Owners of large, hilly gardens want the lawn kept short without walking behind a machine or burying a boundary wire. They need an all-wheel-drive robotic lawn mower that finds its own way, climbs steep banks, turns without tearing the turf and returns to its charging dock by itself. Children and pets share the lawn, so hands and feet must be kept from the blades, and a person must be able to stop the machine from above with one hand.

It lives outdoors from spring to autumn, in sun, rain, wet clippings and mud, and is hosed clean. It meets kerbs, roots, humps and tree trunks. One person lifts it into a car. It must suit IEC 60335-2-107.

The maker builds garden machinery. It has moulding, casting, press, machining, welding, tube, rubber, coating and electronics shops, in house or close by, and buys motors, cells, sensors and standard parts from catalogues.

| Need | Target or limit |
|---|---|
| Volume | 20,000 a year |
| Lawn | 3,000 m² within a day |
| Cutting width | at least 350 mm |
| Cutting height | 30 to 60 mm or wider, set by the machine |
| Slope | 45% |
| Length x width x height | at most 750 x 600 x 320 mm |
| Mass | at most 22 kg |
| Supply | 21.6 V nominal, 90 W average when mowing |
| Run per charge | 2.9 h |
| Protection | IP56 |
| Blades at rest after a stop | within 2 s |
| Force on the stop control | at most 50 N |
| Existing dock | two contacts at the tail, 30 mm between centres, 150 mm above ground, 8 A |

# The design

**What the garden asks**

At the 22 kg limit the weight is 216 N. A 45% slope is 24.2 degrees, so climbing takes 216 x 0.41 = 89 N. Rolling resistance in grass, taken as a tenth of the load, adds 20 N. That is 109 N at the treads, or a grip of 0.55 with every wheel driving. If only the rear wheels drove and carried two thirds of the load, they would need 0.83, too much for wet grass. All four must drive.

**1. Turning without tearing the turf**

Driven castors would need steering gear. Four fixed tyres are simpler, but they scrub. With wheels 211 mm ahead of and behind the middle and a friction of 0.8, a turn on the spot takes 216 x 0.8 x 0.211 = 36 N m. At a half track of 0.18 m that is about 200 N of drive, more than the 216 x 0.8 = 173 N that the turf can hold.

So the rear wheels have lugged tyres and the front ones are omni wheels. The mower turns about its rear axle while the front rollers run sideways. Whether the twisting rear lugs spare wet turf is to be tested. One row of eight rollers leaves gaps. Two rows, half a pitch apart, overlap by about 4 degrees and roll evenly at 87 mm radius.

**2. A motor in each wheel**

Shafts or belts would have to cross the cutting space and the front suspension, so each wheel gets the same geared hub motor. It gives 0.6 N m at 950 rpm. Stepped planets give (25.6/20) x (54.4/8.8) = 7.9:1, hence 4.7 N m before losses; I rate it at 3.8 N m and 1 m/s. The slope needs 109/4 x 0.087 = 2.4 N m.

The still axle is a 12 mm stainless tube with a 6 mm bore for the motor's lead. The hub turns on two 6001 bearings, 63 mm apart. The worst section is beside the lead slot, when the outer roller row takes a knock of three times the wheel's share: 162 N x 61 mm = 9.9 N m, over about 85 mm³, gives 116 MPa. The same knock from the side on a rear tyre acts at 84 mm and gives 160 MPa. Annealed stainless 303 yields at about 190 MPa. The rear wheel's own load, 54 N at 39 mm, can add 25 MPa, which leaves nothing for the slot's notch or fatigue. Both must be worked out before release, and a stronger steel or thicker axle chosen if they fail.

**3. Four wheels on uneven ground**

A rigid chassis would lift a wheel off at each hump, and its drive with it. The rear axles are rigid; each front axle is clamped in a die-cast arm that swings 9 degrees down and 3 up. With 149 mm from pivot to mid-wheel, that is 31 mm of travel. The spring presses with 66 N at 65 mm from the pivot, which carries 66 x 65/149 = 29 N at the wheel; the ground carries the wheel's own weight. A polyurethane buffer ends the upward travel.

**4. 400 mm of cut between the wheels**

One 400 mm disc with its skirt would be about 417 mm long. Between nose cover and battery hatch there are 267 mm, so the mower would grow by 150 mm to 807 mm, over the limit. Two discs, 203 mm apart, fit. Their blade tips run at 99 mm radius and cut 401 mm in all.

Each disc is driven directly at 3,000 rpm; the tips reach 31 m/s. Six blades swing freely, so they fold back from a stone. The skirt rides with the deck, 5 mm outside the tips and 4 mm below the blade plane at every height. Its slots let grass in. At 10 mm they would stop an adult's finger but not a child's, whose thinnest test finger measures 5.6 mm, so they are 5 mm wide at the foot, and draft narrows them to 2.5 mm at the top. Eighteen at each end of a guard open 90 mm in all at the foot and 67 mm on average, and the cut is to be tested with them.

**5. Lifting the deck without jamming**

A worm gear motor turns an 8 x 2 screw, which holds its height without power. At 120 rpm it lifts 4 mm/s. Height runs from 25 to 70 mm. The deck hangs from the nut and can ride up 16.5 mm over a hump.

A push at the guard's rim acts 209 mm from the middle. Guides 45 mm long jam once friction passes 45/(2 x 209) = 0.11, which a dirty plain bush can exceed. Long ball bushes on two hardened 8 mm rods, with a friction under 0.01, stay well below. Rubber boots close the floor round both cutter motors.

**6. A dry body that still opens**

A PC-ABS tub carries everything. A white ASA shell, which stands up to sun, closes it on one seam with a soft sponge seal and 13 screws from below, each with an O-ring. The screws lie in slots with 1.7 mm of float toward the middle, because two large mouldings never shrink quite alike. The battery has its own sealed hatch in the tail.

**7. Seeing, and being stopped**

Lidar and stereo camera stand in a head above the nose. Its die-cast housing and base must shed 15 W, the computer's included; their heat in full sun is still to be worked out, and the fins enlarged if need be. Metal would screen the radio, so satellite receiver and antennas lie under the plastic shell. The software that finds the way and the dock isn't in the model yet, and must be proved on a lawn.

The stop button sits on the shell's highest flat. Two springs of about 9 N and two O-rings of about 6 N give some 30 N, rising to an estimated 37 N. One of its two sensors clears two latches without software. Relays then short all six wheel and cutter motors, the cutters through 2.7 ohm: 7 A x 0.066 N m/A = 0.46 N m of braking at first.

**8. Energy and the dock**

Twenty-four 18650 cells of 3.5 Ah, six in series, hold 21.6 V x 14 Ah = 302 Wh. Cells of 3 Ah would hold 259 Wh, which last 2.88 h at 90 W and leave no reserve. The pack is bought for 8 A of charge and a peak of 40 A, 10 A a cell. With all motors at their limits the mower would draw 43 A, so the controller holds the sum to 40 A. Two nickel-plated brass pads on the tail wall, at 150 mm height and 15 mm to each side, meet the dock. A charge at 8 A takes 1.75 h plus its taper.

**Making 20,000 a year**

- Tub, shell, guards, covers, rims, discs: injection moulded. Polypropylene where it takes scrapes, glass-filled nylon or polypropylene where it carries load, polycarbonate for lenses, button and fins.
- Arms, beam, towers, hubs, spindle housings, lift base and bridge, head base and housing: die-cast A380, with draft and even walls; bearing seats are bored afterwards.
- Axles, spindles, disc hubs, guide rods: turned.
- Blades, strap, yoke, pads: stamped. Heat sinks: sawn from extrusion. Springs: coiled. Circuit boards: built in the electronics shop.
- Tyres, boots and main seal: compression moulded. Flat foam seals: die cut.
- Bought: motors, gear sets, bearings, shaft seals, lead screw, cells, sensors, screws.

**Assembly and service**

1. Build hub motors, wheels and cutter spindles on the bench.
2. Fit vent, pads and key switch to the tub, then the front beam with its arms.
3. Screw in the lift base, lower in the deck, clamp its boots and hang it on the nut.
4. Add antennas, heat sinks, boards, harness and strap. Motor leads end in 11 mm plugs, which pass the bare 12 mm holes; slit grommets close round them afterwards. Cutter leads hang in loops for the lift's stroke.
5. Fit springs, towers, guards, axles, bumper and wheels.
6. Lay the seal, screw down the shell, plug in and fasten the head.
7. From below: nose cover, battery, hatch, disc hubs, disc guards, discs.

Blades come off with one screw each, and the battery comes out without opening the shell.

**Check against the brief**

| Need | Verdict |
|---|---|
| 20,000 a year | not shown yet; the processes suit it, but cycle times and tools must be worked out, above all for 640,000 rollers a year |
| 3,000 m² a day | to be tested; at 0.5 m/s and 350 mm of fresh cut, 630 m²/h, so 4.8 h and one recharge |
| Cutting width | met, 401 mm over the tips |
| Cutting height | met, 25 to 70 mm |
| Slope 45% | met in torque, straight up or down, with the grip to be tested; missed across the slope |
| Size | met, 657 x 506 x 283 mm |
| Mass | met, 19 kg estimated |
| 21.6 V, 90 W average | voltage met; average to be tested |
| 2.9 h | met at 90 W with new cells, 302/90 = 3.4 h; 2.9 h take 261 Wh, which leaves 14%. The average is to be tested |
| IP56 | to be tested |
| Blades at rest in 2 s | to be tested |
| Stop force | to be tested; 37 N estimated |
| Dock | contact places and 8 A met; to be tested for room, as the key stands out 17 mm just below the left pad |
| IEC 60335-2-107 | to be tested, above all reach under the skirts; the side shields end 36 mm above the ground, so a child's reach must be worked out first and the shields lowered if it meets a blade |

These weak spots remain:

- Across a slope the front rollers give no side hold. The rear tyres carry half the weight and would need a grip of at least 0.9 at 45%, so steep banks must be mown up and down. Above 20%, where the tyres would need at least 0.4, the route planning must drive only straight up and down, and turn on flatter ground. The side grip at 20% is still to be proved on wet grass.
- There is no carrying handle, though one person must lift 19 kg into a car; that need is missed. Each flank of the tub needs a grip at the balance point, closed toward the disc that spins just behind it, and its fastening proved for the full weight. The disc guard at its highest leaves 37 mm under the tub's ledge there, for fingers, edge and shield together, so grip, shield and lift must be laid out as one.
- There is no friction brake. With power lost, shorted wheels creep at an estimated 0.04 m/s on 45%. All four hubs need a spring-applied brake, as the rear tyres alone would slide, or proof that the creep endangers nobody.
- The tip circles leave a 5 mm strip between them, which the next, offset pass must take.
- Float shrinks above a 53 mm cut and is gone at 70 mm. Yoke and rods must then be reckoned for a hump's full push.
- The bumper's 6 mm only signal a touch; lidar and camera must slow the mower first.
- In heavy grass both cutters at their rated 4.3 A would alone empty the pack in 14/8.6 = 1.6 h; driving and electronics shorten that.

Open points:

- The grips hold up its release; the model that follows doesn't have them yet. So do the axles' strength, a child's reach under the shields and the creep on slopes, which are still to be settled.
- The limit across slopes holds up only the first sale. Will the buyer take 45% straight up and down only?

design.py (build123d, millimetres) builds the pieces and their assembly, and ends with product, the parts list, where each made piece names the folder of its shop programs. Its other words: bodies: what moves as one, the first standing still; joins: how the copies of a body hold; joints: a tree, each at 0 in the pose drawn; stops: copies that meet at the end of a range; couples: gears, screws, belts and cables; rolls: how it runs on the floor; springs: their two ends; cables: drawn only; order: each copy with the way it comes from, and how far; show: about six seconds of the product at work; along: threaded on before the wire is fixed; slings: cloth or cord fast to two bodies; yearly: how many are made in a year; spec: the ratings, loads, sizes and flows of such a product; drives: what moves each axis. Part 1 of 4:

FILE: design.py
"""All-wheel-drive robotic lawn mower. In its own frame x points to the tail, the left side is -y and the floor is z = 0."""

from functools import cache
from math import cos, radians, sin, sqrt, tan

from build123d import *


# Axes
FRONT_X, REAR_X = -211, 211
FRONT_R, REAR_R = 87, 84
HUB_Y = 203  # the face of each hub that the wheel is screwed to
PIVOT_Y, BUMP, DROOP = 32, 3, 9  # swing arms, degrees up and down
DISC_X, DISC_Y = 8, 101.5
CUT_HEIGHT, CUT_LOW, CUT_HIGH = 50, 25, 70
DECK_FLOAT = 16.5  # the deck hangs on its nut, and rides up so far over a hump
BUMPER_STROKE, BUTTON_STROKE = 6, 3

# Shell and tub. The seam's corners are (x, half width, z, radius), from nose to tail.
WALL, RIM, DRAFT = 3.5, 4.4, 0.6
INSIDE_R, TEE_R = WALL / 2, 0.9  # where two walls meet inside; less where one runs on past the other, lest it sink
SHELL_EDGE = {0: 4, WALL: INSIDE_R}  # the radius round the shell's roof, on its outside and so far within it
NOSE_TIP, NOSE_ROOT = (-306, 37, 114, 22), (-140, 73, 134, 6)
SHOULDER, HIP = (-47, 240, 125, 36), (155, 237, 173, 7)
TAIL_ROOT, TAIL_TIP = (220, 73, 192, 10), (308, 39, 206, 12)
SEAM = [NOSE_TIP, NOSE_ROOT, SHOULDER, HIP, TAIL_ROOT, TAIL_TIP]
TUB_LEANS = [-DRAFT, -DRAFT, -DRAFT, -DRAFT, -2, -3, -12]
ROOF_Y = (0, 60, 110, 170, 250)
ROOF = {-180: (166, 159, 149, 138, 122), -100: (195, 189, 177, 163, 144), -30: (217, 213, 202, 184, 159), 40: (237.5, 233, 219, 200, 173),
        110: (242, 239, 230, 214, 190), 180: (240, 238, 232, 221, 201), 250: (231, 228, 223, 214, 196), 330: (221, 218, 213, 205, 190)}
DECK_Z = 237  # the flat round the stop button
FACET = Plane((103, 230, 195), x_dir=(35, 0, -7.5), z_dir=(7.5, 13.3, 35))  # the ribbed facet over each rear wheel, given on the right
FACET_RIBS, FACET_PITCH = 21, 6.2
SEAT = Plane((-165, 0, 188.5), x_dir=(1, 0, 0)).rotated((0, -14.5, 0))  # the slope that the head stands on
FLOOR_Z, SKIRT_Z, NOSE_Z, TAIL_STEP_Z = 106, 42, 52, 178  # undersides
INSIDE_Z = FLOOR_Z + WALL
BASIN_Y, CHAMBER_END_X, NOSE_WALL_X, TAIL_WALL_X = 172, 124, -283, 272
SEAL_IN, SEAL_W, SEAL_DEEP = 1.2, 2.1, 2.8  # groove in the tub's rim
SEAL_PLAY, SEAL_SQUEEZE = 0.1, 1.5  # the free seal is so much narrower, and so much higher, than its groove
SHELL_SCREWS = [(-254, 24, 131), (-152, 48, 166), (-66, 146, 152), (-5, 209, 156), (92, 209, 177), (160, 105, 208), (288, 0, 204)]
WINDOW = [(-20, 65, 9), (102, 68, 7), (100, 143, 9), (-27, 107, 9)]
LENS = [(107, 164.5, 1), (149, 174.5, 2), (147, 183.5, 2), (105, 186, 1)]
LENS_FLUTES, LENS_PITCH = 12, 3.2
GUARD_SCREWS, GUARD_SCREW_Z = (-18, 38, 94), 50
BUTTON = [(107, 20, 4), (147, 48, 5), (170, 31, 4)]
WELL_Z, BUTTON_POST, BUTTON_GUIDE = 228, (140, 24), 16  # the posts and the magnet stand on the button's middle line
POST_GLAND, POST_SHIM = (10.7, 2.1), (9, 15, 0.5)  # an O-ring on each post, in silicone grease, kept in by a shim under the spring
WELL_RIB_D, WELL_RIB_PLAY = 2.4, 0.25  # ribs in the well's corners guide the button's rim, so that it doesn't jam when pressed at its edge
SILT_ROOM = 3  # left under the pressed button's rim
DRAIN, DRAIN_Z, DRAIN_HOSE = (114, 0), 192, (10, 14, 26)  # the well drains into the cutting chamber; the pipes meet in a sleeve
DRAIN_TIP = (3, 17)  # length and angle of the cone by which the shell's pipe finds the sleeve
KEYPAD_X, KEY_Y, RAIN, RAIN_PAD = 84, 50, (50, 6), (20, 28, 0.4)
RECEIVER, RECEIVER_HOLE = (228, 0, 213), 21

# Fastening in plastics: pilot, clearance hole and boss for each size of thread-forming screw
PILOT = {2.2: 1.8, 2.9: 2.3, 3.9: 3.1}
CLEAR = {2.2: 2.4, 2.9: 3.2, 3.9: 4.3}
BOSS = {2.2: 5, 2.9: 6.4, 3.9: 8.2}
PITCH = {3: 0.5, 4: 0.7, 6: 1}  # of the threads tapped in metal
GRIP = 0.01  # seats of pressed bearings are bored so much under size; the rings' own tolerances are left out
BOND = 0.04  # play of a seat that takes retaining compound
SHELL_RING, CAGE_RING, SQUEEZE, SHELL_BOSS = (5, 1.5), (3, 1), 0.22, 9.2  # O-rings round the screws that come in from the wet: bore and cord
SHELL_FLOAT, SHELL_POST, SHELL_WELL = 1.7, 14.4, 9.2  # the shell's bosses and screws lie in slots that point to its middle, so much longer than they, for the scatter of shrinkage
MAGNET, MAGNET_BOSS = (10, 3), 13.6
GATE_RELIEF = 0.6  # where a gate lies on a face that seats, the other piece has a pocket so deep for its vestige

# Front suspension
TOWER_Y, TOWER_SCREW = 97, (26, 90)
TOWER_TOP = Plane((FRONT_X, 0, 152), x_dir=(1, 0, 0)).rotated((0, -18, 0))
TOWER_PLATE, EAR_Z, SPRING_TOP_Z = 6, 131, 165
FENCE = Plane((FRONT_X, 118, 158), x_dir=(1, 0, 0), z_dir=(0, 1, tan(radians(2))))
GUSSET_Z, TIE_RIB_Z = 90, (121, 127)  # the foot of the gusset under each tower ear, and the top of the rib across the nose behind it
FIN_SCREW_X, NOSE_FIN_SCREWS = 13, [(-40, 58), (-37, 75)]
BEAM_T, BEAM_SCREW, BEAM_EAR_X = 4, (24, 14), 20
BEAM_WEB_Z = 4  # above the pivots: the edge of the webs between the beam's ears, where its screws seat
ARM_LENGTH, ARM_SEAT_Z, CLAMP_Y, CLAMP_SCREW = 86, 11, 67, (11.5, 12)  # from the pivot
BUMP_PAD_Y, DROOP_PAD_Y, ARM_TAIL, ARM_MAGNET = 34, -16, -30.5, (0, -22.5, 6.7)
BUFFER = (10, 4)  # the bump stop on each arm

# Rear axle mounts, undercovers and what the tub carries
MOUNT_Y, MOUNT_SCREW, MOUNT_SET_SCREWS = 80, 16, (14, 26)
NOSE_COVER_SCREWS, TAIL_COVER_SCREWS = [(-268, 0), (-172, 41)], [(138, 52), (REAR_X, 52), (260, 0)]
WHEEL_GROMMET, BUMPER_GROMMET, VENT = (-164, 16), (-292, 0), (-68, 112)
MOTOR_PLUG_D = 11  # the round plug on each motor's lead, which passes the rear mount's bore and every hole on its way
KEY_SWITCH, KEY_SWITCH_AT = (16, 1, 18), (-22, 126)  # thread, pitch and depth; across and up the tail's wall
BATTERY, BATTERY_X, STRAP_X, STRAP_Y = (122, 80, 72), 188, 170, 51
BATTERY_PAD = (18, 60, 5)  # foam under the strap, drawn free and squeezed by 30 per cent
HATCH_PLAY, HATCH_SEAL = 0.5, (4.5, 3, 2.1)  # round the pack; the seal's width, thickness, and the gap that it is squeezed into
PAD, PAD_Y, PAD_Z = (22, 26, 1), 15, 150
BOARD_Z, BOARD_T = INSIDE_Z + 9, 1.6
MAIN_BOARD, MAIN_BOARD_X, MAIN_HOLES = (68, 192), -84, (29, 75)
DRIVE_BOARD, DRIVE_BOARD_AT, DRIVE_HOLES = (48, 132), (87, 92), (19.5, 61)
HALL_BOARD, HALL_HOLE, HALL_SOCKET, HALL_SENSOR = (30, 18), 11.5, (0, -5), (5, 2)
MAIN_SOCKETS = {"battery": (22, -60), "left power": (26, -41), "right power": (26, 41), "charger": (24, 89), "left control": (-6, -73), "right control": (-6, 73),
                "head": (-28, -56), "lift": (-28, -39), "left bumper": (-28, -23), "right bumper": (-28, -12), "droop": (-28, -1), "zero": (-28, 10),
                "stop": (-28, 21), "keypad": (-28, 33), "rain": (-28, 44), "receiver": (-28, 56), "key": (6, -88), "pack": (-24, -88)}
DRIVE_SOCKETS, DRIVER_X, CHANNEL_X, CHANNEL_PITCH = {"power": (0, 60), "control": (-11, -19.5)}, -12.5, 16.3, 38
SINK_L, SINK_RAIL, SINK_FINS, GAP_PAD = 108, 10, 6, (100, 1.5, 1)  # under each drive board; the pad's length, thickness, and the gap that it is squeezed into
COLLAR_D, COLLAR_H = 104, 9
LIFT_Z, LIFT_SCREW, ROD_Y, ROD_D = 131.5, (24, 31), 31, 8
ZERO_BOARD = (-31, 0, 121)

# Bumper
BAR_FRONT_X, BAR_BACK_X, BAR_Y, BUMPER_Z = -349, -317, 201, 92.5
BUMPER_POST_Y, BUMPER_POST_X, BUMPER_SPRING_X, BUMPER_SENSOR_Y = 105, -321, -330.3, 62
BUMPER_GUIDE_Y, BUMPER_GUIDE_D = 150, 16
CARRIER_FRONT_X, CARRIER_SCREWS_Y, NECK_X, CARRIER_WEB_Z = -337, (13, 33), -294, 11

# Sensor head
HEAD_SCREWS = [(-168, 36), (-62, 57)]
HEAD_PLAN = [(-152, 51.5, 3), (-138, 52, 10), (-42, 48, 14), (-21, 27, 14)]
HEAD_TOP_Z, HEAD_BROW = 250, [(-165, 227), (-108, 250)]
TRAY, TRAY_Z, HEAD_SEAL = [(-134, 36, 10), (-32, 36, 12)], 188, (3, 7.9, 3, 2.1)  # the foam seal: inner and outer edge, both out from the tray, thickness, groove
HEAD_POSTS = [(-125, 27, 222), (-41.5, 26.5, 229)]
LIDAR_X, LIDAR_D, CAGE_SCREW, CAGE_H = -78, 44, 19, 30
LIDAR_GLAND, LIDAR_LEAD_IN, PIN_DRAFT = LIDAR_D + 2.3, (1, 20), 2  # the bore round the lidar's O-ring; the length and angle of its lead-in; the draft of the roof's holes
CAMERA_Z, CAMERA_Y, CAMERA_SCREW_Y, COVER_GLASS = 216, 35, 18, (16, 1)
COMPUTER_X, COMPUTER_HOLE, HEAD_LEAD_X = -83, (26, 15), -59
SPREADER, COMPUTER_SOCKET_H = (30, 26, 7.5), 9  # under the computer: its heat spreader, which lies on a gap pad, and its sockets
ANTENNA, ANTENNA_AT, COAX_Y = (85, 15, 0.3), (45, 190), 5.5  # on the tub's shelves, clear of the head's metal; their leads plug in beside the head's

# Hub motor and wheels, along the axle from the hub's face
AXLE_D, AXLE_BORE, AXLE_END, AXLE_FLAT, FLAT_DEEP = 12, 6, -127, (-120, -88), 0.8
AXLE_TIP, COLLAR, AXLE_COLLAR_D, LEAD_SLOT, LEAD_SLOT_W = -1, (-40.5, -37.5), 14.5, (-64, -50), 5.5  # the lead leaves the bore at a slant
GEAR_PIN, CROSS_PIN, CROSS_PIN_Z, RING_PIN_R = (3, 14), (3, 22), -12.5, 33.5  # spring pins key the ring gear to the shell and the carrier to the axle
WAVE_WASHER = (12.3, 17, 1)  # fitted; 1.8 high when free, it takes up the hub's tolerances
HUB_BEARING, ROTOR_BEARING, HUB_SEAL, HUB_SPIGOT = (12, 28, 8), (12, 24, 6), (12, 24, 5), 79.92
HUB_MOUTH, HUB_BORE, GEAR_SEAT, GEAR_Z, HUB_EAR_R = -61, 80, 78, -16.5, 43.5
OUTER_BEARING_Z, INNER_BEARING_Z, HUB_SEAL_Z, HUB_GROOVE = -9, -72, -78, (77.6, -59.8, -57.7)
SUN_D, PLANET_D, PINION_D, PLANETS = 20, 25.6, 8.8, 3  # pitch circles; the steel pinions bear 86 MPa at their roots at peak torque
RING_GEAR_D = SUN_D + PLANET_D + PINION_D
WHEEL_SCREW_R, WHEEL_SCREWS, PILOT_D, RING_D, RING_Z = 36, 6, 34, 124, 17
ROLLERS, ROLLER_AXIS_R, ROLLER_L, ROLLER_RIBS, ROW_Z, ROW_GAP = 8, 74, 42, 7, -3, 38
ROLLER_CORE_D, ROLLER_PIN, CARRIER_BOLT_R = 12, (4, 55), 52.5
RIM_R, TYRE_KEYS, TREAD_BLOCKS, TYRE_Z = 66, 12, 10, (-65, 15)
TYRE_STRETCH = 1.4  # the tyre's bore is moulded 2 per cent under the rim

# Cutting unit, up from the blades
DISC_D, BLADES, BLADE_R, BLADE, BLADE_HOLE, BLADE_HOLE_X, BLADE_BEVEL, BLADE_LAND = 170, 6, 71.5, (36, 18, 0.7), 5.7, 9, 20, 0.05
DISC_SCREW_R, DISC_HUB_Z, SPINDLE_FLAT, BLADE_INSERT_D = 12.5, (15, 23), (15.5, 22.5), 5.6
SPINDLE_THREAD, SPINDLE_THREAD_Z = 6, (3.5, 14.5)  # a lock nut clamps the hub against the spindle's shoulder
SKIRT_R, SKIRT_T, SKIRT_DROP = 104, 3.4, 4  # the disc guard rides with the deck, 5 clear of the blades' tips, and reaches below them
GUARD_LEAN, GUARD_MOUTH = 4, 36  # where the two guards meet, each is cut off at a lean that the mould shuts on, and its skirt ends square
COMB_ANGLES, COMB_SLOT = range(-64, 41, 6), (5, 18)  # too narrow for the thinnest child's test finger, 5.6
GUARD_BOSS_R, GUARD_BOSS_Z, GUARD_SEAT_Z = 25.5, 31, 28.5
SPINDLE_SEAL_Z, LOWER_BEARING_Z, UPPER_BEARING_Z, STATOR_Z, STATOR_L, STATOR_D, CUFF_Z = 27, 32, 113, 58, 40, 57, 94
BRIDGE_Z, BRIDGE_T, SLEEVE_H, HOUSING_SCREW, CUTTER_LEAD_X = 112, 4, 40, 26.5, 20.4
GUIDE_BUSH, NUT_FLANGE = (15, 45), 3.5  # long ball bushes LM8LUU, so that a push at the guard's rim doesn't jam the deck
BUSH_DROP, BUSH_CUP, CUP_WALL = 7, (17.5, 8), 3  # they stand out below the bridge, and dip into cups of the lift base: bore, depth and wall
LEAD_GROMMET = (4.5, 7, BRIDGE_T)
MOTOR_SCREWS, NUT_SCREW = [(-9, 9), (24, 9)], 8

UP, DOWN = (0, 0, 1), (0, 0, -1)
SIDES = (-1, 1)


# ---------------------------------------------------------------- sketching aids

def both(points):
    """The points, and their twins across the centre plane."""
    return [(p[0], s * p[1], *p[2:]) for p in points for s in (SIDES if p[1] else (1,))]


def whole(half):
    """A symmetric outline, anticlockwise, from its half given from front to rear."""
    return [(p[0], -p[1], *p[2:]) for p in half] + [p for p in half[::-1] if p[1]]


def four(x, y, at=(0, 0)):
    return [(at[0] + i * x, at[1] + j * y) for i in SIDES for j in SIDES]


def around(r, count, start=0):
    return [(r * cos(radians(start + 360 * k / count)), r * sin(radians(start + 360 * k / count))) for k in range(count)]


def oblong(x0, x1, y0, y1, r=0):
    return [(x0, y0, r), (x1, y0, r), (x1, y1, r), (x0, y1, r)]


def outline(points, z=0):
    """A closed wire through (x, y), or (x, y, corner radius)."""
    spots, corners, edges = [Vector(p[0], p[1], z) for p in points], [], []
    for k, (p, spot) in enumerate(zip(points, spots)):
        if len(p) < 3 or not p[2]:
            corners.append([spot])
            continue
        back, on = (spots[k - 1] - spot).normalized(), (spots[(k + 1) % len(spots)] - spot).normalized()
        half = radians(back.get_angle(on)) / 2
        corners.append([spot + back * (p[2] / tan(half)), spot + (back + on).normalized() * (p[2] / sin(half) - p[2]), spot + on * (p[2] / tan(half))])
    for corner, following in zip(corners, corners[1:] + corners[:1]):
        edges += [Edge.make_three_point_arc(*corner)] if len(corner) == 3 else []
        edges.append(Edge.make_line(corner[-1], following[0]))
    return Wire(edges)


def prism(points, z0, z1, plane=Plane.XY):
    return Solid.extrude(plane * Face(outline(points, z0)), plane.z_dir * (z1 - z0))


def block(x0, x1, y0, y1, z0, z1):
    return prism(oblong(x0, x1, y0, y1), z0, z1)


def wall_planes(corners, leans, inset=0):
    """Each wall stands on the line from one corner (x, y, z, radius) to the next, and leans in by its angle as it rises."""
    planes = []
    for a, b, lean in zip(corners, corners[1:] + corners[:1], leans):
        run = Vector(*b[:3]) - Vector(*a[:3])
        rise = Vector(-run.Y, run.X, 0).normalized() * tan(radians(lean)) + Vector(UP)
        planes.append(Plane(a[:3], x_dir=run, z_dir=run.cross(rise)).offset(-inset))
    return planes


def walls(corners, leans, z0, z1, inset=0):
    """The solid within such walls, from z0 to z1."""
    planes, rings = wall_planes(corners, leans, inset), []
    for z in (z0, z1):
        ring = []
        for corner, before, after in zip(corners, planes[-1:] + planes[:-1], planes):
            m, n = before.z_dir, after.z_dir
            p, q, turn = m.dot(before.origin) - m.Z * z, n.dot(after.origin) - n.Z * z, m.X * n.Y - m.Y * n.X
            radius = corner[3] and max(corner[3] - (inset if turn > 0 else -inset), 0.6)
            ring.append(((p * n.Y - q * m.Y) / turn, (q * m.X - p * n.X) / turn, radius))
        rings.append(outline(ring, z))
    sides = [Face(Wire.make_polygon([a @ 0, a @ 1, b @ 1, b @ 0])) if a.geom_type == GeomType.LINE else Face.extrude(a, b @ 0.5 - a @ 0.5)
             for a, b in zip(rings[0].edges(), rings[1].edges())]
    return Solid(Shell([*map(Face, rings), *sides])).fix()


def hull(half, leans, z0, z1, inset=0):
    """Symmetric walls: leans are those of the front, of each side wall in turn, and of the rear."""
    return walls(whole(half), leans[1:] + leans[-2::-1], z0, z1, inset)


def drafted(points, z0, z1, angle=1, plane=Plane.XY, inset=0):
    """An outline at z0, drawn to z1 and narrowing by the draft angle."""
    area = sum(a[0] * b[1] - a[1] * b[0] for a, b in zip(points, points[1:] + points[:1]))
    corners = [(p[0], p[1], z0, p[2] if len(p) > 2 else 0) for p in (points if area > 0 else points[::-1])]
    return plane * walls(corners, [angle if z1 > z0 else -angle] * len(corners), z0, z1, inset)


def peg(at, d, length, way=UP, draft=0):
    """A round pin or hole, d across at its start, that narrows by the draft angle."""
    plane, tip = Plane(at, z_dir=way), d / 2 - length * tan(radians(draft))
    return Solid.make_cone(d / 2, tip, length, plane) if draft else Solid.make_cylinder(d / 2, length, plane)


def boss(top, size, length, way=DOWN):
    """A boss for a thread-forming screw, from its face toward the wall that it stands on."""
    return peg(top, BOSS[size], length, way, -DRAFT)


def pilot(top, size, length, way=DOWN):
    return peg(top, PILOT[size] + 0.1, length, way, DRAFT)


def turned(profile):
    """A solid of revolution about z, from (radius, z) or (radius, z, corner radius)."""
    return Solid.revolve(Plane.XZ * Face(outline(profile)), 360, Axis.Z)


def lead_in(at, d, way):
    """The chamfer at the mouth of a bore."""
    return peg(Vector(at) - Vector(way) * 0.5, d + 2, 1.7, way, 45)


def gland_depth(ring):
    return (1 - SQUEEZE) * ring[1]


def gland(at, ring, way, draft=0):
    """The recess for the O-ring round a screw."""
    return peg(at, ring[0] + 2.4 * ring[1], gland_depth(ring), way, draft)


def gate_pocket(at, d, way):
    """The room for the vestige of another piece's gate."""
    return peg(at, d, GATE_RELIEF, way, 30)


def tapped(threads):
    """Threads given as (mouth, size, depth, way), each with the tap drill's hole, which runs on two pitches."""
    holes = []
    for at, size, depth, way in threads:
        core, deep = (size - PITCH[size]) / 2, depth + 2 * PITCH[size]
        holes.append(Plane(at, z_dir=way) * turned([(0, 0), (size / 2, 0), (size / 2, depth), (core, depth), (core, deep), (0, deep + 0.6 * core)]))
    return holes


def tube(bore, outside, z0, z1):
    return turned(oblong(bore / 2, outside / 2, z0, z1))


def under(profile, drop=0, reach=400):
    """All that lies below a side profile (x, z), across the whole width."""
    line = [(p[0], p[1] - drop, *p[2:]) for p in profile]
    return prism([*line, (line[-1][0], -100), (line[0][0], -100)], -reach, reach, Plane.XZ)


def behind(plane, size=500):
    return prism(oblong(-size, size, -size, size), 0, -size, plane)


def sharp_edges(body, where, inside=True):
    """The body's sharp inside corners, or its outside ones, whose middle lies where it is asked."""
    sides = {}
    for face in body.faces():
        for edge in face.edges():
            sides.setdefault(edge, []).append(face.normal_at(edge @ 0.5) if where(edge @ 0.5) else None)
    sharp = [(edge, m - n[0]) for edge, (m, *n) in sides.items() if m and n and m.get_angle(n[0]) > 30]
    return [edge for edge, aside in sharp if body.is_inside(edge @ 0.5 + aside * 0.1) == inside]


def rounded(room, radius, where):
    """A room with its edges rounded; they become the inside corners of the piece that it is cut from."""
    return room.fillet(radius, sharp_edges(room, where, False))


def twins(*shapes):
    return [s for shape in shapes for s in (shape, shape.mirror(Plane.XZ))]


def ring_of(shape, count, start=0):
    return [shape.rotate(Axis.Z, start + 360 * k / count) for k in range(count)]


def on_plane(plane, x, y):
    """The point of a sloping plane that lies over (x, y)."""
    return plane.intersect(Axis((x, y, 0), UP))


def mirrored(piece):
    with BuildPart() as part:
        add(piece)
        mirror(about=Plane.XZ, mode=Mode.REPLACE)
    return part.part


SEAM_LINE = [(-420, NOSE_TIP[2]), *((c[0], c[2], 90 if c is SHOULDER else 0) for c in SEAM), (420, TAIL_TIP[2])]
SHELF_LINE = [(-420, 0), (-100, 0), (-100, SHOULDER[2] - 9), *((c[0], c[2] - 9, 90) for c in (SHOULDER, HIP)), (202, TAIL_STEP_Z), (420, TAIL_STEP_Z)]
FACING_RIGHT = Plane((0, 0, 0), x_dir=(1, 0, 0), z_dir=(0, -1, 0))  # sketches in (x, z); the right side lies at negative depth
FACING_TAIL = Plane.YZ  # sketches in (y, z), drawn along x
SIDE_WALL = wall_planes(whole(SEAM), TUB_LEANS[1:4])[2]  # the tub's left flank
FLANK = Plane(SIDE_WALL.intersect(Axis((0, 0, 0), (0, 1, 0))), z_dir=SIDE_WALL.z_dir, x_dir=Vector(UP).cross(SIDE_WALL.z_dir))
WING = [(-164, 30, 135.8, 0), SHOULDER, HIP, TAIL_ROOT, TAIL_TIP]
WING_LEANS = [25, 21, 10, 20, 12, 8]
LENS_WALL = wall_planes(whole(WING), WING_LEANS[1:3])[1]


# ---------------------------------------------------------------- shell

def roof(drop):
    """The crowned top of wings and tail."""
    sections = []
    for x, heights in ROOF.items():
        crown = [(x, -y, z - drop) for y, z in zip(ROOF_Y[:0:-1], heights[:0:-1])] + [(x, y, z - drop) for y, z in zip(ROOF_Y, heights)]
        base = Wire.make_polygon([crown[-1], (x, ROOF_Y[-1], 90), (x, -ROOF_Y[-1], 90), crown[0]], close=False)
        sections.append(Wire([Edge.make_spline(crown, parameters=[p[1] for p in crown]), *base.edges()]))
    return Solid.make_loft(sections)


@cache
def wings(inset):
    with BuildPart() as body:
        add(hull(WING, WING_LEANS, 104, 246, inset))
        add(roof(1.05 * inset), mode=Mode.INTERSECT)
        if inset in SHELL_EDGE:
            tops = [f for f in body.faces() if f.normal_at().Z > 0.7]
            fillet([e for e in body.edges() if sum(e in f.edges() for f in tops) == 1], SHELL_EDGE[inset])
        add(twins(prism(oblong(-80, 150, -175, 60), -inset, 60, FACET)), mode=Mode.SUBTRACT)
        split(bisect_by=Plane.XY.offset(DECK_Z - inset), keep=Keep.BOTTOM)
    return rounded(body.part, INSIDE_R, lambda p: p.Z > SHOULDER[2]) if inset == WALL else body.part


@cache
def nose(inset):
    front, back = on_plane(SEAT, -178, 0), on_plane(SEAT, 0, 0)
    with BuildPart() as body:
        with BuildSketch(Plane.XZ):
            with BuildLine():
                Spline((-316, 118 - 1.15 * inset), (-243, 157 - 1.1 * inset), (front.X, front.Z - inset), tangents=[(1, 0.62), (SEAT.x_dir.X, SEAT.x_dir.Z)])
                Line((front.X, front.Z - inset), (back.X, back.Z - inset))
                TangentArc((back.X, back.Z - inset), (24, 233.6 - inset), tangent=(SEAT.x_dir.X, SEAT.x_dir.Z))
                Polyline((24, 233.6 - inset), (110, 232 - inset), (110, 100), (-316, 100), (-316, 118 - 1.15 * inset))
            make_face()
        extrude(amount=130, both=True)
        add(hull([NOSE_TIP, (*NOSE_ROOT[:3], 60), (20, 96, 134, 60), (100, 70, 134, 0)], [6, 11, 11, 11, 0], 102, 240, inset), mode=Mode.INTERSECT)
        if inset in SHELL_EDGE:
            tops = [f for f in body.faces() if f.normal_at().Z > 0.7]
            fillet([e for e in body.edges() if sum(e in f.edges() for f in tops) == 1 and e.center().X < 99 - inset], SHELL_EDGE[inset])
    return body.part


@cache
def skin(inset=0):
    """The shell's outside, or a body so far within it."""
    return wings(inset) + nose(inset)


def lens_outline(grow=0):
    """The corner lens as it lies on the shell's left flank."""
    spots = [LENS_WALL.to_local_coords(LENS_WALL.intersect(Axis((x, 0, z), (0, 1, 0)))) for x, z, _ in LENS]
    return [(p.X, p.Y, corner[2] + grow) for p, corner in zip(spots, LENS)]


def lens_gate():
    """The middle of the lens's lower edge."""
    front, back = lens_outline()[:2]
    return (front[0] + back[0]) / 2, (front[1] + back[1]) / 2


def lens_recess(points, deep):
    """A recess in the shell's left flank. It runs out upward, the way that the mould opens."""
    return prism(points, -deep, 1, LENS_WALL) + Solid.extrude(LENS_WALL * Face(outline(points, -deep)), (0, -0.2, 6))


def keypad_outline():
    """A bar with a round lobe at each end."""
    return whole([(KEYPAD_X - 14, 24, 12), (KEYPAD_X - 2, KEY_Y - 10, 6), (KEYPAD_X - 3, KEY_Y + 11, 11), (KEYPAD_X + 24, KEY_Y + 13, 12), (KEYPAD_X + 25, KEY_Y - 13, 11), (KEYPAD_X + 11, 22, 10)])


def hall_holes(at, along_y=False):
    return [(at[0], at[1] + s * HALL_HOLE) if along_y else (at[0] + s * HALL_HOLE, at[1]) for s in SIDES]


RAIN_Z = DECK_Z - RAIN_PAD[2]
STOP_BOARD = (BUTTON_POST[0], 0, WELL_Z - WALL - 5)
RECEIVER_SCREWS = [(RECEIVER[0] + s * RECEIVER_HOLE, s * RECEIVER_HOLE) for s in SIDES]


def drain_pipe():
    stem = peg((*DRAIN, WELL_Z), DRAIN_HOSE[0] + 1, WELL_Z - DRAIN_Z - 2 - DRAIN_TIP[0], DOWN, DRAFT)
    end = stem.edges().sort_by(Axis.Z)[0]
    return [stem, peg(end.arc_center, 2 * end.radius, DRAIN_TIP[0], DOWN, DRAIN_TIP[1])]


def well_ribs():
    corners = outline(whole(BUTTON), WELL_Z - 1).edges().filter_by(GeomType.CIRCLE)
    spots = [arc @ 0.5 + (arc @ 0.5 - arc.arc_center).normalized() * (WELL_RIB_PLAY + WELL_RIB_D / 2) for arc in corners]
    return [peg(spot, WELL_RIB_D, DECK_Z - WELL_Z, UP, DRAFT) for spot in spots]


@cache
def make_top_shell():
    rib = drafted(oblong(0, 32, -1.7, 1.7), -0.3, 0.8, 45)
    ribs = [FACET * Pos(6 + 0.29 * k * FACET_PITCH, -10 - k * FACET_PITCH, 0) * rib for k in range(FACET_RIBS)]
    bosses = [peg(p, SHELL_BOSS, 34, UP, -DRAFT) for p in both(SHELL_SCREWS)]
    bosses += [boss(on_plane(SEAT, x, y) - (0, 0, 14), 3.9, 16, UP) for x, y in both(HEAD_SCREWS)]
    bosses += [boss((x, y, RECEIVER[2]), 2.9, 25, UP) for x, y in RECEIVER_SCREWS]
    with BuildPart() as shell:
        add(skin())
        add(skin(WALL), mode=Mode.SUBTRACT)
        add(under(SEAM_LINE), mode=Mode.SUBTRACT)
        add(twins(*ribs))
        add((Part() + bosses) & skin(WALL / 2))
        # Well of the stop button, with its drain, guide ribs, two sealed guide sleeves and the sensor board's bosses
        add(drafted(whole(BUTTON), DECK_Z - 1, WELL_Z - WALL, inset=-3.4))
        fillet(sharp_edges(shell.part, lambda p: abs(p.Z - DECK_Z + WALL) < 0.01 and BUTTON[0][0] - 5 < p.X < BUTTON[2][0] + 5 and abs(p.Y) < BUTTON[1][1] + 5), TEE_R)
        add([peg((x, y, WELL_Z), 14, BUTTON_GUIDE, DOWN, DRAFT) for x, y in both([BUTTON_POST])] + [boss((x, y, STOP_BOARD[2]), 2.2, 6, UP) for x, y in hall_holes(STOP_BOARD, True)])
        add(drain_pipe())
        add([rounded(drafted(whole(BUTTON), DECK_Z + 1, WELL_Z, inset=-0.9), INSIDE_R, lambda p: p.Z < WELL_Z + 1), peg((*DRAIN, WELL_Z + 1), 6, WELL_Z - DRAIN_Z, DOWN, -DRAFT)], mode=Mode.SUBTRACT)
        add(well_ribs())
        steps = (8.8, BUTTON_GUIDE + 1), (POST_GLAND[0], POST_GLAND[1] + POST_SHIM[2]), (POST_SHIM[1] + 0.4, POST_SHIM[2])
        holes = [peg((x, y, WELL_Z), *step, DOWN, DRAFT) for x, y in both([BUTTON_POST]) for step in steps]
        holes += [pilot((x, y, STOP_BOARD[2]), 2.2, 6, UP) for x, y in hall_holes(STOP_BOARD, True)]
        holes += ((Part() + [pilot(p, 3.9, 33, UP) for p in both(SHELL_SCREWS)] + [pilot((x, y, RECEIVER[2]), 2.9, 24, UP) for x, y in RECEIVER_SCREWS]) & skin(WALL - 0.6)).solids()
        holes += [peg(on_plane(SEAT, x, y) + (0, 0, 1), PILOT[3.9] + 0.1, 13, DOWN, DRAFT) for x, y in both(HEAD_SCREWS)]
        # Keypad recess with its tail's slot, rain electrodes, and the gasketed well under the head
        holes += [prism(keypad_outline(), DECK_Z - 0.4, DECK_Z + 1), prism(oblong(KEYPAD_X - 1.5, KEYPAD_X + 1.5, -6, 6, 1), DECK_Z - 5, DECK_Z)]
        holes += [peg((x, y, DECK_Z + 1), 3.2, 6, DOWN) for x, y in both([RAIN])]
        holes += [prism(oblong(RAIN[0] - RAIN_PAD[0] / 2, RAIN[0] + RAIN_PAD[0] / 2, -RAIN_PAD[1] / 2, RAIN_PAD[1] / 2, 5), RAIN_Z, DECK_Z + 1)]
        holes += [drafted(whole(TRAY), 240, 180, inset=-2.5), drafted(whole(TRAY), 240, 180, inset=-8.5) - behind(SEAT.offset(-HEAD_SEAL[3]))]
        add(holes, mode=Mode.SUBTRACT)
        add(twins(lens_recess(lens_outline(), 0.5)), mode=Mode.SUBTRACT)
        x, y = lens_gate()
        add(twins(lens_recess(oblong(x - 2, x + 2, y + 0.2, y + 3), 0.5 + GATE_RELIEF)), mode=Mode.SUBTRACT)  # for the vestige of the lens's gate
    return shell.part


@cache
def make_lens_left():
    x, y, _ = lens_outline()[0]
    flute = Rot(0, 0, 8) * prism([(-1.2, 1.7), (0, 1.1), (1.2, 1.7)], -40, 40, Plane.XZ)
    with BuildPart() as lens:
        add(drafted(lens_outline(), 0, 1.6, 8, inset=0.3))
        # Prisms inside a plain border
        add((Part() + [Pos(x + LENS_PITCH * (k + 1.5), y, 0) * flute for k in range(LENS_FLUTES)]) & drafted(lens_outline(), 1, 2, -20, inset=2), mode=Mode.SUBTRACT)
    return lens.part


def make_lens_right():
    return mirrored(make_lens_left())


@cache
def make_stop_button():
    foot, top = WELL_Z + BUTTON_STROKE, DECK_Z + 10
    with BuildPart() as button:
        add(drafted(whole(BUTTON), foot + SILT_ROOM, top - 5))
        add(drafted(whole(BUTTON), top - 5, top, 48, inset=0.9))
        add(drafted(whole(BUTTON), top + 0.2, top - 0.6, 30, inset=10), mode=Mode.SUBTRACT)
        add([rounded(drafted(whole(BUTTON), foot, top - 6.5, inset=2.2), 1, lambda p: p.Z > top - 7),
             rounded(drafted(whole(BUTTON), top - 6.5, top - 2.8, 48, inset=2.6), 1.2, lambda p: p.Z > top - 3)], mode=Mode.SUBTRACT)
        # Two guide posts and the magnet's socket, which ends the stroke
        add([peg((x, y, WELL_Z - BUTTON_GUIDE), 8, top - WELL_Z + BUTTON_GUIDE - 2, UP, -0.5) for x, y in both([BUTTON_POST])] + [peg((*STOP_BOARD[:2], foot), MAGNET_BOSS, 14, UP, -1)])
        fillet(sharp_edges(button.part, lambda p: top - 3 < p.Z < top - 2), 0.8)
        add([pilot((x, y, WELL_Z - BUTTON_GUIDE), 3.9, 31, UP) for x, y in both([BUTTON_POST])], mode=Mode.SUBTRACT)
        add([peg((*STOP_BOARD[:2], foot), MAGNET[0] + 0.2, MAGNET[1] + 0.5), peg((*STOP_BOARD[:2], foot), 8.8, 13, UP, 1)], mode=Mode.SUBTRACT)
    return button.part


# ---------------------------------------------------------------- tub

LOWER_TUB = [(-330, 300, 165, 0), (105, 300, 165, 0), (CHAMBER_END_X, 78, 165, 3), (TAIL_ROOT[0], 69, 178, 40), (TAIL_WALL_X, 49, 178, 12)]
LOWER_LEANS = [0, 0, -DRAFT, -3, -3, -1.5]
CHAMBER = [NOSE_ROOT, SHOULDER, (110.6, 237.7, 162.5, 5.5), (CHAMBER_END_X, 78, 165, 40)]
TAIL_WALL = Plane((TAIL_WALL_X, 0, 178), x_dir=(0, 1, 0), z_dir=(1, 0, -tan(radians(1.5))))
PAD_PLACES = [TAIL_WALL.location * Pos(s * PAD_Y, PAD_Z - 178, 0) for s in SIDES]
DRIVE_PLACES = [Pos(DRIVE_BOARD_AT[0], s * DRIVE_BOARD_AT[1], BOARD_Z) for s in SIDES]
BOARD_SCREWS = four(*MAIN_HOLES, (MAIN_BOARD_X, 0)) + [p for s in SIDES for p in four(*DRIVE_HOLES, (DRIVE_BOARD_AT[0], s * DRIVE_BOARD_AT[1]))]
DROOP_BOARD = (FRONT_X, 0, INSIDE_Z + 5)
FLOOR_SENSORS = [(*p, DROOP_BOARD[2]) for p in hall_holes(DROOP_BOARD, True)] + [(*p, ZERO_BOARD[2]) for p in hall_holes(ZERO_BOARD, True)]
BEAM_SCREWS = four(*BEAM_SCREW, (FRONT_X, 0))
TOWER_SCREWS = four(*TOWER_SCREW, (FRONT_X, 0))
MOUNT_SCREWS = four(MOUNT_SCREW, MOUNT_SCREW, (REAR_X, REAR_R))
BATTERY_TOP = SKIRT_Z + BATTERY[2]
STRAP_Z = BATTERY_TOP + 0.7 * BATTERY_PAD[2]
KEY_PLACE = TAIL_WALL.location * Pos(KEY_SWITCH_AT[0], KEY_SWITCH_AT[1] - 178, 0)


@cache
def tub_outside():
    with BuildPart() as body:
        add(hull(SEAM, TUB_LEANS, SKIRT_Z, 210))
        add(under(SEAM_LINE), mode=Mode.INTERSECT)
        wheel_room = under(SHELF_LINE, 0, 260) - hull(LOWER_TUB, LOWER_LEANS, 30, 200)
        add(rounded(wheel_room, TEE_R, lambda p: p.Z > SHOULDER[2] and 100 < p.X < TAIL_TIP[0] and abs(p.Y) < HIP[1]), mode=Mode.SUBTRACT)
        add([prism([(-330, 30), (NOSE_WALL_X + 0.8, 30), (NOSE_WALL_X, FLOOR_Z, TEE_R), (-330, FLOOR_Z)], -90, 90, Plane.XZ),
             prism([(-330, 30), (-132, 30), (-146, NOSE_Z), (-330, NOSE_Z)], -90, 90, Plane.XZ) & block(-330, -141, -90, 90, SKIRT_Z - 1, 60)], mode=Mode.SUBTRACT)
    return body.part


@cache
def tub_room(grow=0):
    """The sealed room: a basin over the cutting chamber, the battery's bay in the tail, and shelves under the rim."""
    basin = drafted(oblong(-340, 340, -BASIN_Y - grow, BASIN_Y + grow), INSIDE_Z - grow, 220, -1)
    bay = drafted(oblong(CHAMBER_END_X + 0.4 - grow, 340, -120, 120), SKIRT_Z + WALL - grow, 220, -DRAFT)
    deep = (basin + bay) & hull(LOWER_TUB, LOWER_LEANS, 30, 215, WALL + 0.1 - grow)
    shelves = block(-340, 340, -260, 260, INSIDE_Z + 1, 215) - under(SHELF_LINE, grow - WALL)
    return hull(SEAM, TUB_LEANS, SKIRT_Z, 212, RIM - grow) & (deep + shelves)


@cache
def tub_hollows():
    """The cutting chamber and the nose's open compartment, seen from below."""
    flanks = drafted(oblong(-100, 130, BASIN_Y + WALL, 260), FLOOR_Z, 180, 1) & under(SHELF_LINE, 0.1)
    chamber = hull(CHAMBER, [DRAFT] * 5, 30, 180, RIM) & (block(-150, 130, -260, 260, 20, FLOOR_Z) + twins(flanks))
    compartment = hull([(NOSE_WALL_X - 1.2, 41.7, 116.6, 5.5), (-135.6, 74, 134.5, 5.5)], [DRAFT] * 3, 30, FLOOR_Z, RIM)
    return [chamber, compartment]


def seal_ring(inset, width, z0, z1):
    """A band that follows the seam, from z0 to z1 above it."""
    upright = [0] * len(TUB_LEANS)
    return (hull(SEAM, upright, 100, 215, inset) - hull(SEAM, upright, 99, 216, inset + width)) & (under(SEAM_LINE, -z1) - under(SEAM_LINE, -z0, 410))


def hatch(grow=0):
    """The opening that the battery goes in by, or an outline so far outside it."""
    x, y = (size / 2 + HATCH_PLAY + grow for size in BATTERY[:2])
    return oblong(BATTERY_X - x, BATTERY_X + x, -y, y, 8 + HATCH_PLAY + grow)


def post_foot(x, y):
    """The underside of the tub below one of the shell's screws."""
    return min(p.Z for p, _ in (tub_outside() - tub_hollows()).find_intersection_points(Axis((x, y, 0), UP)))


def shell_slot(at, d, play, z0, z1):
    """The room of a shell boss or screw of that diameter: it is guided across, and floats toward the shell's middle."""
    with BuildSketch(Plane((*at[:2], at[2] + z0), x_dir=(*at[:2], 0), z_dir=UP), mode=Mode.PRIVATE) as slot:
        SlotOverall(d + SHELL_FLOAT, d + play)
    return Solid.extrude(slot.sketch.face(), (0, 0, z1 - z0))


def tower_ear(x, y):
    """A gusseted ear that carries one screw of a spring tower."""
    plate = drafted([(x - 9, 48), (x + 9, 48), (x + 6.5, y + 6.5, 5), (x - 6.5, y + 6.5, 5)], 132, 100) - under(SEAM_LINE, WALL)
    web = drafted(oblong(x - 1.6, x + 1.6, 46, y), 132, GUSSET_Z, DRAFT) & prism([(48, GUSSET_Z), (y, FLOOR_Z + 8), (y, 132), (48, 132)], x - 3, x + 3, FACING_TAIL)
    stem = peg((x, y, 132), BOSS[3.9] + 0.6, 20, DOWN, DRAFT)
    return ((plate + web + stem) & under(SEAM_LINE)) + peg((x, y, EAR_Z), BOSS[3.9], EAR_Z - 120, DOWN, -DRAFT)

@cache
def make_tub():
    posts = [(x, y, z, post_foot(x, y)) for x, y, z in SHELL_SCREWS]
    with BuildPart() as tub:
        add(tub_outside())
        add(twins(*[tower_ear(x, y) for x, y in TOWER_SCREWS if y > 0]))
        # Bosses for the rear axle mounts and the bumper
        add(twins(*[boss((x, MOUNT_Y, z), 3.9, 22, (0, -1, 0)) for x, z in MOUNT_SCREWS], peg((REAR_X, MOUNT_Y, REAR_R), 26, 22, (0, -1, 0), -1)))
        add(twins(*[boss((NECK_X, y, BUMPER_Z), 3.9, 13, (1, 0, 0)) for y in CARRIER_SCREWS_Y]))
        fillet(sharp_edges(tub.part, lambda p: SKIRT_Z + 15 < p.Z < FLOOR_Z + 4 and (p.X > CHAMBER_END_X + 50 or p.X < NOSE_WALL_X + 1)), TEE_R)
        # The rooms leave the posts of shell and battery strap, the drain's pipe, a collar for each boot, and ribs behind the rear axle mounts and the tower ears
        pillars = [peg((x, y, z + 2), SHELL_POST, z + 4 - foot, DOWN, -1) & tub_room(WALL / 2) for x, y, z, foot in both(posts)]
        pillars += twins(peg((STRAP_X, STRAP_Y, STRAP_Z - 14), 11.5, STRAP_Z - 14 - SKIRT_Z - 1, DOWN, -DRAFT))
        pillars += [peg((*DRAIN, DRAIN_Z - 2), DRAIN_HOSE[0] + 0.3, DRAIN_Z - FLOOR_Z - 3, DOWN, -DRAFT)]
        add(pillars)
        collars = [peg((DISC_X, s * DISC_Y, INSIDE_Z + COLLAR_H), COLLAR_D, COLLAR_H + 1, DOWN, -1) for s in SIDES]
        ribs = twins(*[drafted(oblong(x - 1.6, x + 1.6, BATTERY[1] / 2 + 1.5, 75), SKIRT_Z + 1, 130, 0.5) for x in (REAR_X - 9.5, REAR_X + 9.5)])
        ribs += [drafted(oblong(x - 1.2, x + 1.2, -75, 75), FLOOR_Z + 1, z, DRAFT) for x, z in zip((FRONT_X + s * TOWER_SCREW[0] for s in SIDES), TIE_RIB_Z)]
        add([rounded(room, TEE_R, lambda p: SKIRT_Z < p.Z < TAIL_TIP[2]) for room in (tub_room() - pillars - collars - ribs, *tub_hollows())], mode=Mode.SUBTRACT)
        add(seal_ring(SEAL_IN, SEAL_W, -SEAL_DEEP, 1), mode=Mode.SUBTRACT)
        # Bosses on the floor
        inside = [boss((x, y, FLOOR_Z + 16), 3.9, 14) for x, y in BEAM_SCREWS + both(NOSE_COVER_SCREWS)]
        inside += [boss((x, y, SKIRT_Z + 14), 3.9, 12) for x, y in both(TAIL_COVER_SCREWS)]
        inside += [boss((x, y, LIFT_Z), 3.9, LIFT_Z - FLOOR_Z - 1) for x, y in four(*LIFT_SCREW, (DISC_X, 0))]
        inside += [boss((x, y, BOARD_Z), 2.9, BOARD_Z - FLOOR_Z - 1) for x, y in BOARD_SCREWS]
        inside += [boss(p, 2.2, p[2] - FLOOR_Z - 1) for p in FLOOR_SENSORS]
        inside += twins(boss((STRAP_X, STRAP_Y, STRAP_Z), 3.9, 15))
        # Ribs that stiffen the floor
        inside += twins(drafted(oblong(MAIN_BOARD_X - 1, MAIN_BOARD_X + 1, 20, 140), FLOOR_Z + 1, INSIDE_Z + 4), drafted(oblong(-225, -40, 29, 31), FLOOR_Z + 1, INSIDE_Z + 4.5))
        # Gussets behind the bumper's bosses
        gusset = prism([(NOSE_WALL_X + 2, FLOOR_Z + 1), (NOSE_WALL_X + 2, 78), (NOSE_WALL_X + 6, 78), (-260, FLOOR_Z + 1)], -40, 40, Plane.XZ)
        inside += twins(*[gusset & drafted(oblong(-290, -250, y - 1.3, y + 1.3), FLOOR_Z + 1, 77, DRAFT) for y in CARRIER_SCREWS_Y])
        add(inside)
        holes = [h for x, y, z, foot in both(posts) for h in (peg((x, y, z - WALL), SHELL_WELL, z - foot + 1, DOWN, -1), gland((x, y, z), SHELL_RING, DOWN))]
        holes += [h for p in both(SHELL_SCREWS) for h in (shell_slot(p, 3.9, 0.4, -4, 3), shell_slot(p, SHELL_BOSS, 0.6, 0, 3))]
        holes += [prism(hatch(), SKIRT_Z - 1, SKIRT_Z + WALL + 0.5)]
        holes += [pilot((x, y, FLOOR_Z), 3.9, 14, UP) for x, y in BEAM_SCREWS + both(NOSE_COVER_SCREWS)]
        holes += [pilot((x, y, SKIRT_Z), 3.9, 12, UP) for x, y in both(TAIL_COVER_SCREWS)]
        holes += [pilot((x, y, LIFT_Z), 3.9, LIFT_Z - INSIDE_Z) for x, y in four(*LIFT_SCREW, (DISC_X, 0))]
        holes += [pilot((x, y, BOARD_Z), 2.9, BOARD_Z - INSIDE_Z) for x, y in BOARD_SCREWS] + [pilot(p, 2.2, min(p[2] - INSIDE_Z + 0.6, 12)) for p in FLOOR_SENSORS]
        holes += [pilot((x, y, EAR_Z), 3.9, 17) for x, y in TOWER_SCREWS] + [peg((*DRAIN, DRAIN_Z - 1), 6.8, DRAIN_Z - FLOOR_Z, DOWN, -DRAFT)]
        holes += [peg((DISC_X, s * DISC_Y, FLOOR_Z - 1), COLLAR_D - 5, COLLAR_H + 5, UP, 1) for s in SIDES]
        holes += twins(peg((STRAP_X, STRAP_Y, STRAP_Z - 16.5), 6.4, STRAP_Z - SKIRT_Z, DOWN, -DRAFT), pilot((STRAP_X, STRAP_Y, STRAP_Z), 3.9, 14))
        holes += [peg((x, y, FLOOR_Z - 1), 9, WALL + 2) for x, y in (BUMPER_GROMMET, VENT)] + [peg((x, y, FLOOR_Z - 1), MOTOR_PLUG_D + 1, WALL + 2) for x, y in both([WHEEL_GROMMET])]
        holes += [peg((TAIL_WALL_X + 2, *KEY_SWITCH_AT), KEY_SWITCH[0] + 0.6, 9, (-1, 0, 0), 1)]
        add(holes, mode=Mode.SUBTRACT)
        # Side windows, notches for the swing arms, and the holes that the slides make
        side = [drafted(WINDOW, -250, -225, 2, FACING_RIGHT), prism([(FRONT_X - 19, 40), (FRONT_X + 19, 40), (FRONT_X + 17, FLOOR_Z), (FRONT_X - 17, FLOOR_Z)], -40, -70, FACING_RIGHT)]
        side += [peg(FLANK.from_local_coords((x, GUARD_SCREW_Z, 2)), CLEAR[3.9] + 0.3, 8, (0, 1, 0)) for x in GUARD_SCREWS]
        side += ((Part() + [pilot((x, MOUNT_Y, z), 3.9, 22, (0, -1, 0)) for x, z in MOUNT_SCREWS] + peg((REAR_X, MOUNT_Y, REAR_R), 20.4, 22, (0, -1, 0), 1)) - tub_outside()).solids()
        side += [peg((REAR_X, MOUNT_Y, REAR_R), 14, 26, (0, -1, 0), 1)]
        side += [pilot((NECK_X, y, BUMPER_Z), 3.9, 12, (1, 0, 0)) for y in CARRIER_SCREWS_Y] + [peg((TAIL_WALL_X + 2, PAD_Y, PAD_Z), 8, 9, (-1, 0, 0), 1)]
        add(twins(*side), mode=Mode.SUBTRACT)
    return tub.part


@cache
def make_main_seal():  # soft closed-cell silicone sponge, which follows the rims as they bow between the screws
    with BuildPart() as seal:
        add(seal_ring(SEAL_IN + SEAL_PLAY / 2, SEAL_W - SEAL_PLAY, -SEAL_DEEP - SEAL_SQUEEZE / 2, SEAL_SQUEEZE / 2))  # drawn free, midway between the faces that squeeze it
    return seal.part


@cache
def make_nose_cover():
    plan = whole([(NOSE_WALL_X + 0.5, 41, 8), (-148, 70.5, 6)])
    with BuildPart() as cover:
        add(drafted(plan, NOSE_Z, NOSE_Z - 2.5, 30))
        add(drafted(plan, NOSE_Z, NOSE_Z + 4, 2, inset=4.2) - drafted(plan, NOSE_Z, NOSE_Z + 5, -2, inset=6.2))
        add([peg((x, y, FLOOR_Z), 12.6, FLOOR_Z - NOSE_Z + 1, DOWN, -DRAFT) for x, y in both(NOSE_COVER_SCREWS)])
        add([h for x, y in both(NOSE_COVER_SCREWS) for h in (peg((x, y, FLOOR_Z - WALL), 8.2, 60, DOWN, -DRAFT), peg((x, y, FLOOR_Z), CLEAR[3.9], 4, DOWN))], mode=Mode.SUBTRACT)
    return cover.part


HATCH_Z = SKIRT_Z - HATCH_SEAL[2]  # the tail cover's floor, and the seat of its screws
HATCH_SEAL_EDGES = [hatch(grow) for grow in (0.2, 0.2 + HATCH_SEAL[0])]


@cache
def make_tail_cover():  # the battery's hatch
    plan, bottom = whole([(CHAMBER_END_X - 5.5, 67, 8), (TAIL_ROOT[0], 61, 40), (TAIL_WALL_X - 3.5, 42, 10)]), HATCH_Z - 3.4
    with BuildPart() as cover:
        add(drafted(plan, SKIRT_Z, bottom, 8))
        add(drafted(plan, SKIRT_Z, HATCH_Z, 3, inset=2.6), mode=Mode.SUBTRACT)
        add([peg((x, y, SKIRT_Z), 11.4, 4, DOWN, -1) for x, y in both(TAIL_COVER_SCREWS)])
        # The ribs that the pack stands on
        add([drafted(oblong(BATTERY_X + x - 1.1, BATTERY_X + x + 1.1, -34, 34), HATCH_Z - 1, SKIRT_Z, 1) for x in (-55, -22, 22, 55)])
        add([drafted(oblong(BATTERY_X - 55, BATTERY_X + 55, y - 1.1, y + 1.1), HATCH_Z - 1, SKIRT_Z, 1) for y in (-24, 24)])
        add([h for x, y in both(TAIL_COVER_SCREWS) for h in (peg((x, y, HATCH_Z - 0.1), 7.8, 6, DOWN, -1), peg((x, y, SKIRT_Z), CLEAR[3.9], 4, DOWN))], mode=Mode.SUBTRACT)
    return cover.part


@cache
def make_hatch_seal():  # drawn free
    with BuildPart() as seal:
        add(prism(HATCH_SEAL_EDGES[1], 0, HATCH_SEAL[1]))
        add(prism(HATCH_SEAL_EDGES[0], 0, HATCH_SEAL[1]), mode=Mode.SUBTRACT)
    return seal.part


# ---------------------------------------------------------------- side guards and shields, drawn on the tub's left flank: (x, height, out)

GUARD_SIDE = [(-113, 40, 1), (143, 40, 1), (143, 47, 4), (127, 82, 4), (104, 81, 4), (103, 61, 3), (-61, 59, 3), (-73, 76, 4), (-101, 74, 4), (-107, 48, 2), (-114, 45, 1)]
GUARD_PLAN = [(-120, -26), (-82, 13, 45), (150, 16)]
GUARD_BACK = [(-120, -40), (-72, 0.1, 50), (150, 0.1)]


def guard_depth(line, less=0):
    """All that lies inboard of a line (x, out)."""
    return prism([*((p[0], p[1] - less, *p[2:]) for p in line), (line[-1][0], -60), (line[0][0], -60)], 0, -120, Plane.XZ)


@cache
def make_guard_left():
    with BuildPart() as guard:
        add(drafted(GUARD_SIDE, -41, 20, 1, inset=-0.7))
        add(guard_depth(GUARD_PLAN), mode=Mode.INTERSECT)
        outer = [f for f in guard.faces() if f.normal_at().Z > 0.5]
        fillet([e for e in guard.edges() if sum(e in f.edges() for f in outer) == 1], 0.9)
        add(drafted([(-106, 40, 3), *GUARD_SIDE[1:-2]], -42, 20, 1, inset=1.8) & guard_depth(GUARD_PLAN, 2.8), mode=Mode.SUBTRACT)
        # Screw bosses and cross ribs
        inner = [boss((x, GUARD_SCREW_Z, 0), 3.9, 18, UP) for x in GUARD_SCREWS] + [drafted(oblong(x - 0.9, x + 0.9, 41, 58.5), 18, -1, DRAFT) for x in (-45, 11, 69)]
        add((Part() + inner) & guard_depth(GUARD_PLAN, 1.4))
        add(guard_depth(GUARD_BACK, 0.1), mode=Mode.SUBTRACT)
        add([pilot((x, GUARD_SCREW_Z, 0), 3.9, 10.5, UP) for x in GUARD_SCREWS] + [peg((-109.3, 44, -36), 3.8, 20, UP, 1) & guard_depth(GUARD_PLAN, 2.8)], mode=Mode.SUBTRACT)
    return guard.part


def make_guard_right():
    return mirrored(make_guard_left())


SHIELD_IN, SHIELD_OUT = 22, 12
SHIELD_SIDE = [(-45, 36, 8), (105, 36, 8), (105, 148, 4), (-45, 112, 4)]


def shield_step(less=0):
    """All that lies inboard of the shield's face, which steps back over a ledge."""
    return prism([(20, -SHIELD_OUT - less), (86 - less / 2, -SHIELD_OUT - less), (94 - less / 2, 2.5 - SHIELD_IN - less), (170, 2.5 - SHIELD_IN - less), (170, -40), (20, -40)], -60, 120, FACING_TAIL)


@cache
def make_shield_left():
    wall = FLANK.to_local_coords(tub_hollows()[0])
    with BuildPart() as shield:
        add(drafted(SHIELD_SIDE, -SHIELD_IN, -SHIELD_OUT, 1))
        add([drafted(SHIELD_SIDE, -SHIELD_IN, 0, -1, inset=2.5) - shield_step(), drafted(SHIELD_SIDE, -SHIELD_IN - 1, 0, 1, inset=2.4) & shield_step(2.5)], mode=Mode.SUBTRACT)
        add([peg((x, GUARD_SCREW_Z, -1), 12.4, SHIELD_OUT, DOWN, -1) & wall for x in GUARD_SCREWS])
        add([h for x in GUARD_SCREWS for h in (peg((x, GUARD_SCREW_Z, -6), 8.2, 20, DOWN, -1), peg((x, GUARD_SCREW_Z, 0), CLEAR[3.9], 7, DOWN))], mode=Mode.SUBTRACT)
        add([prism(oblong(x - 18, x + 18, 44, 50, 2.9), -SHIELD_IN, 0) for x in (10, 66)], mode=Mode.SUBTRACT)
    return shield.part


def make_shield_right():
    return mirrored(make_shield_left())


# ---------------------------------------------------------------- bumper

def bumper_form(x0, x1, inset=0):
    """The bar's swept form between x0 and x1."""
    corners = [(y, z, BAR_BACK_X, r) for y, z, r in oblong(-BAR_Y, BAR_Y, BUMPER_Z - 25, BUMPER_Z + 25.5, 5)]
    return FACING_TAIL * walls(corners, [-19, -24, -20, -24], x0, x1, inset)


def nested(x0, x1, inset):
    """A form that stays within the bar when this is pushed home."""
    return Pos(BUMPER_STROKE, 0, 0) * bumper_form(x0 - BUMPER_STROKE, x1 - BUMPER_STROKE, inset)


BAR_NOTCH, BAR_INSIDE_X, BAR_GATE_Y = [(-333, 110, 4), (BAR_BACK_X + 2, 124)], BAR_FRONT_X + 2.5, 135
BUMPER_BOARDS = [Plane((CARRIER_FRONT_X + 8, s * BUMPER_SENSOR_Y, BUMPER_Z), x_dir=(0, 1, 0), z_dir=(1, 0, 0)).location for s in SIDES]


@cache
def make_bumper_bar():
    inside = BAR_INSIDE_X
    with BuildPart() as bar:
        add(bumper_form(BAR_FRONT_X, BAR_BACK_X))
        fillet(bar.faces().sort_by(Axis.X)[0].edges(), 3)
        add(rounded(bumper_form(inside, BAR_BACK_X + 1, 2.5), 1.25, lambda p: p.X < inside + 1), mode=Mode.SUBTRACT)
        add(prism(whole(BAR_NOTCH), 60, 125), mode=Mode.SUBTRACT)
        # Spring posts, magnet sockets, and the tubes that guide the bar and bear a hand's lift
        guide = lambda d, draft: peg((CARRIER_FRONT_X + 6, BUMPER_GUIDE_Y, BUMPER_Z), d, CARRIER_FRONT_X + 7 - inside, (-1, 0, 0), draft)
        add(twins(guide(BUMPER_GUIDE_D - 0.3, -DRAFT) - guide(BUMPER_GUIDE_D - 3.6, DRAFT)))
        add(twins(peg((BUMPER_POST_X, BUMPER_POST_Y, BUMPER_Z), 6.6, BUMPER_POST_X - inside + 1, (-1, 0, 0), -0.5), peg((inside + 3, BUMPER_SENSOR_Y, BUMPER_Z), MAGNET_BOSS, 4, (-1, 0, 0), -1)))
        add(twins(pilot((BUMPER_POST_X, BUMPER_POST_Y, BUMPER_Z), 2.9, 22, (-1, 0, 0)), peg((inside, BUMPER_SENSOR_Y, BUMPER_Z), MAGNET[0] + 0.2, 4, (1, 0, 0))), mode=Mode.SUBTRACT)
    return bar.part
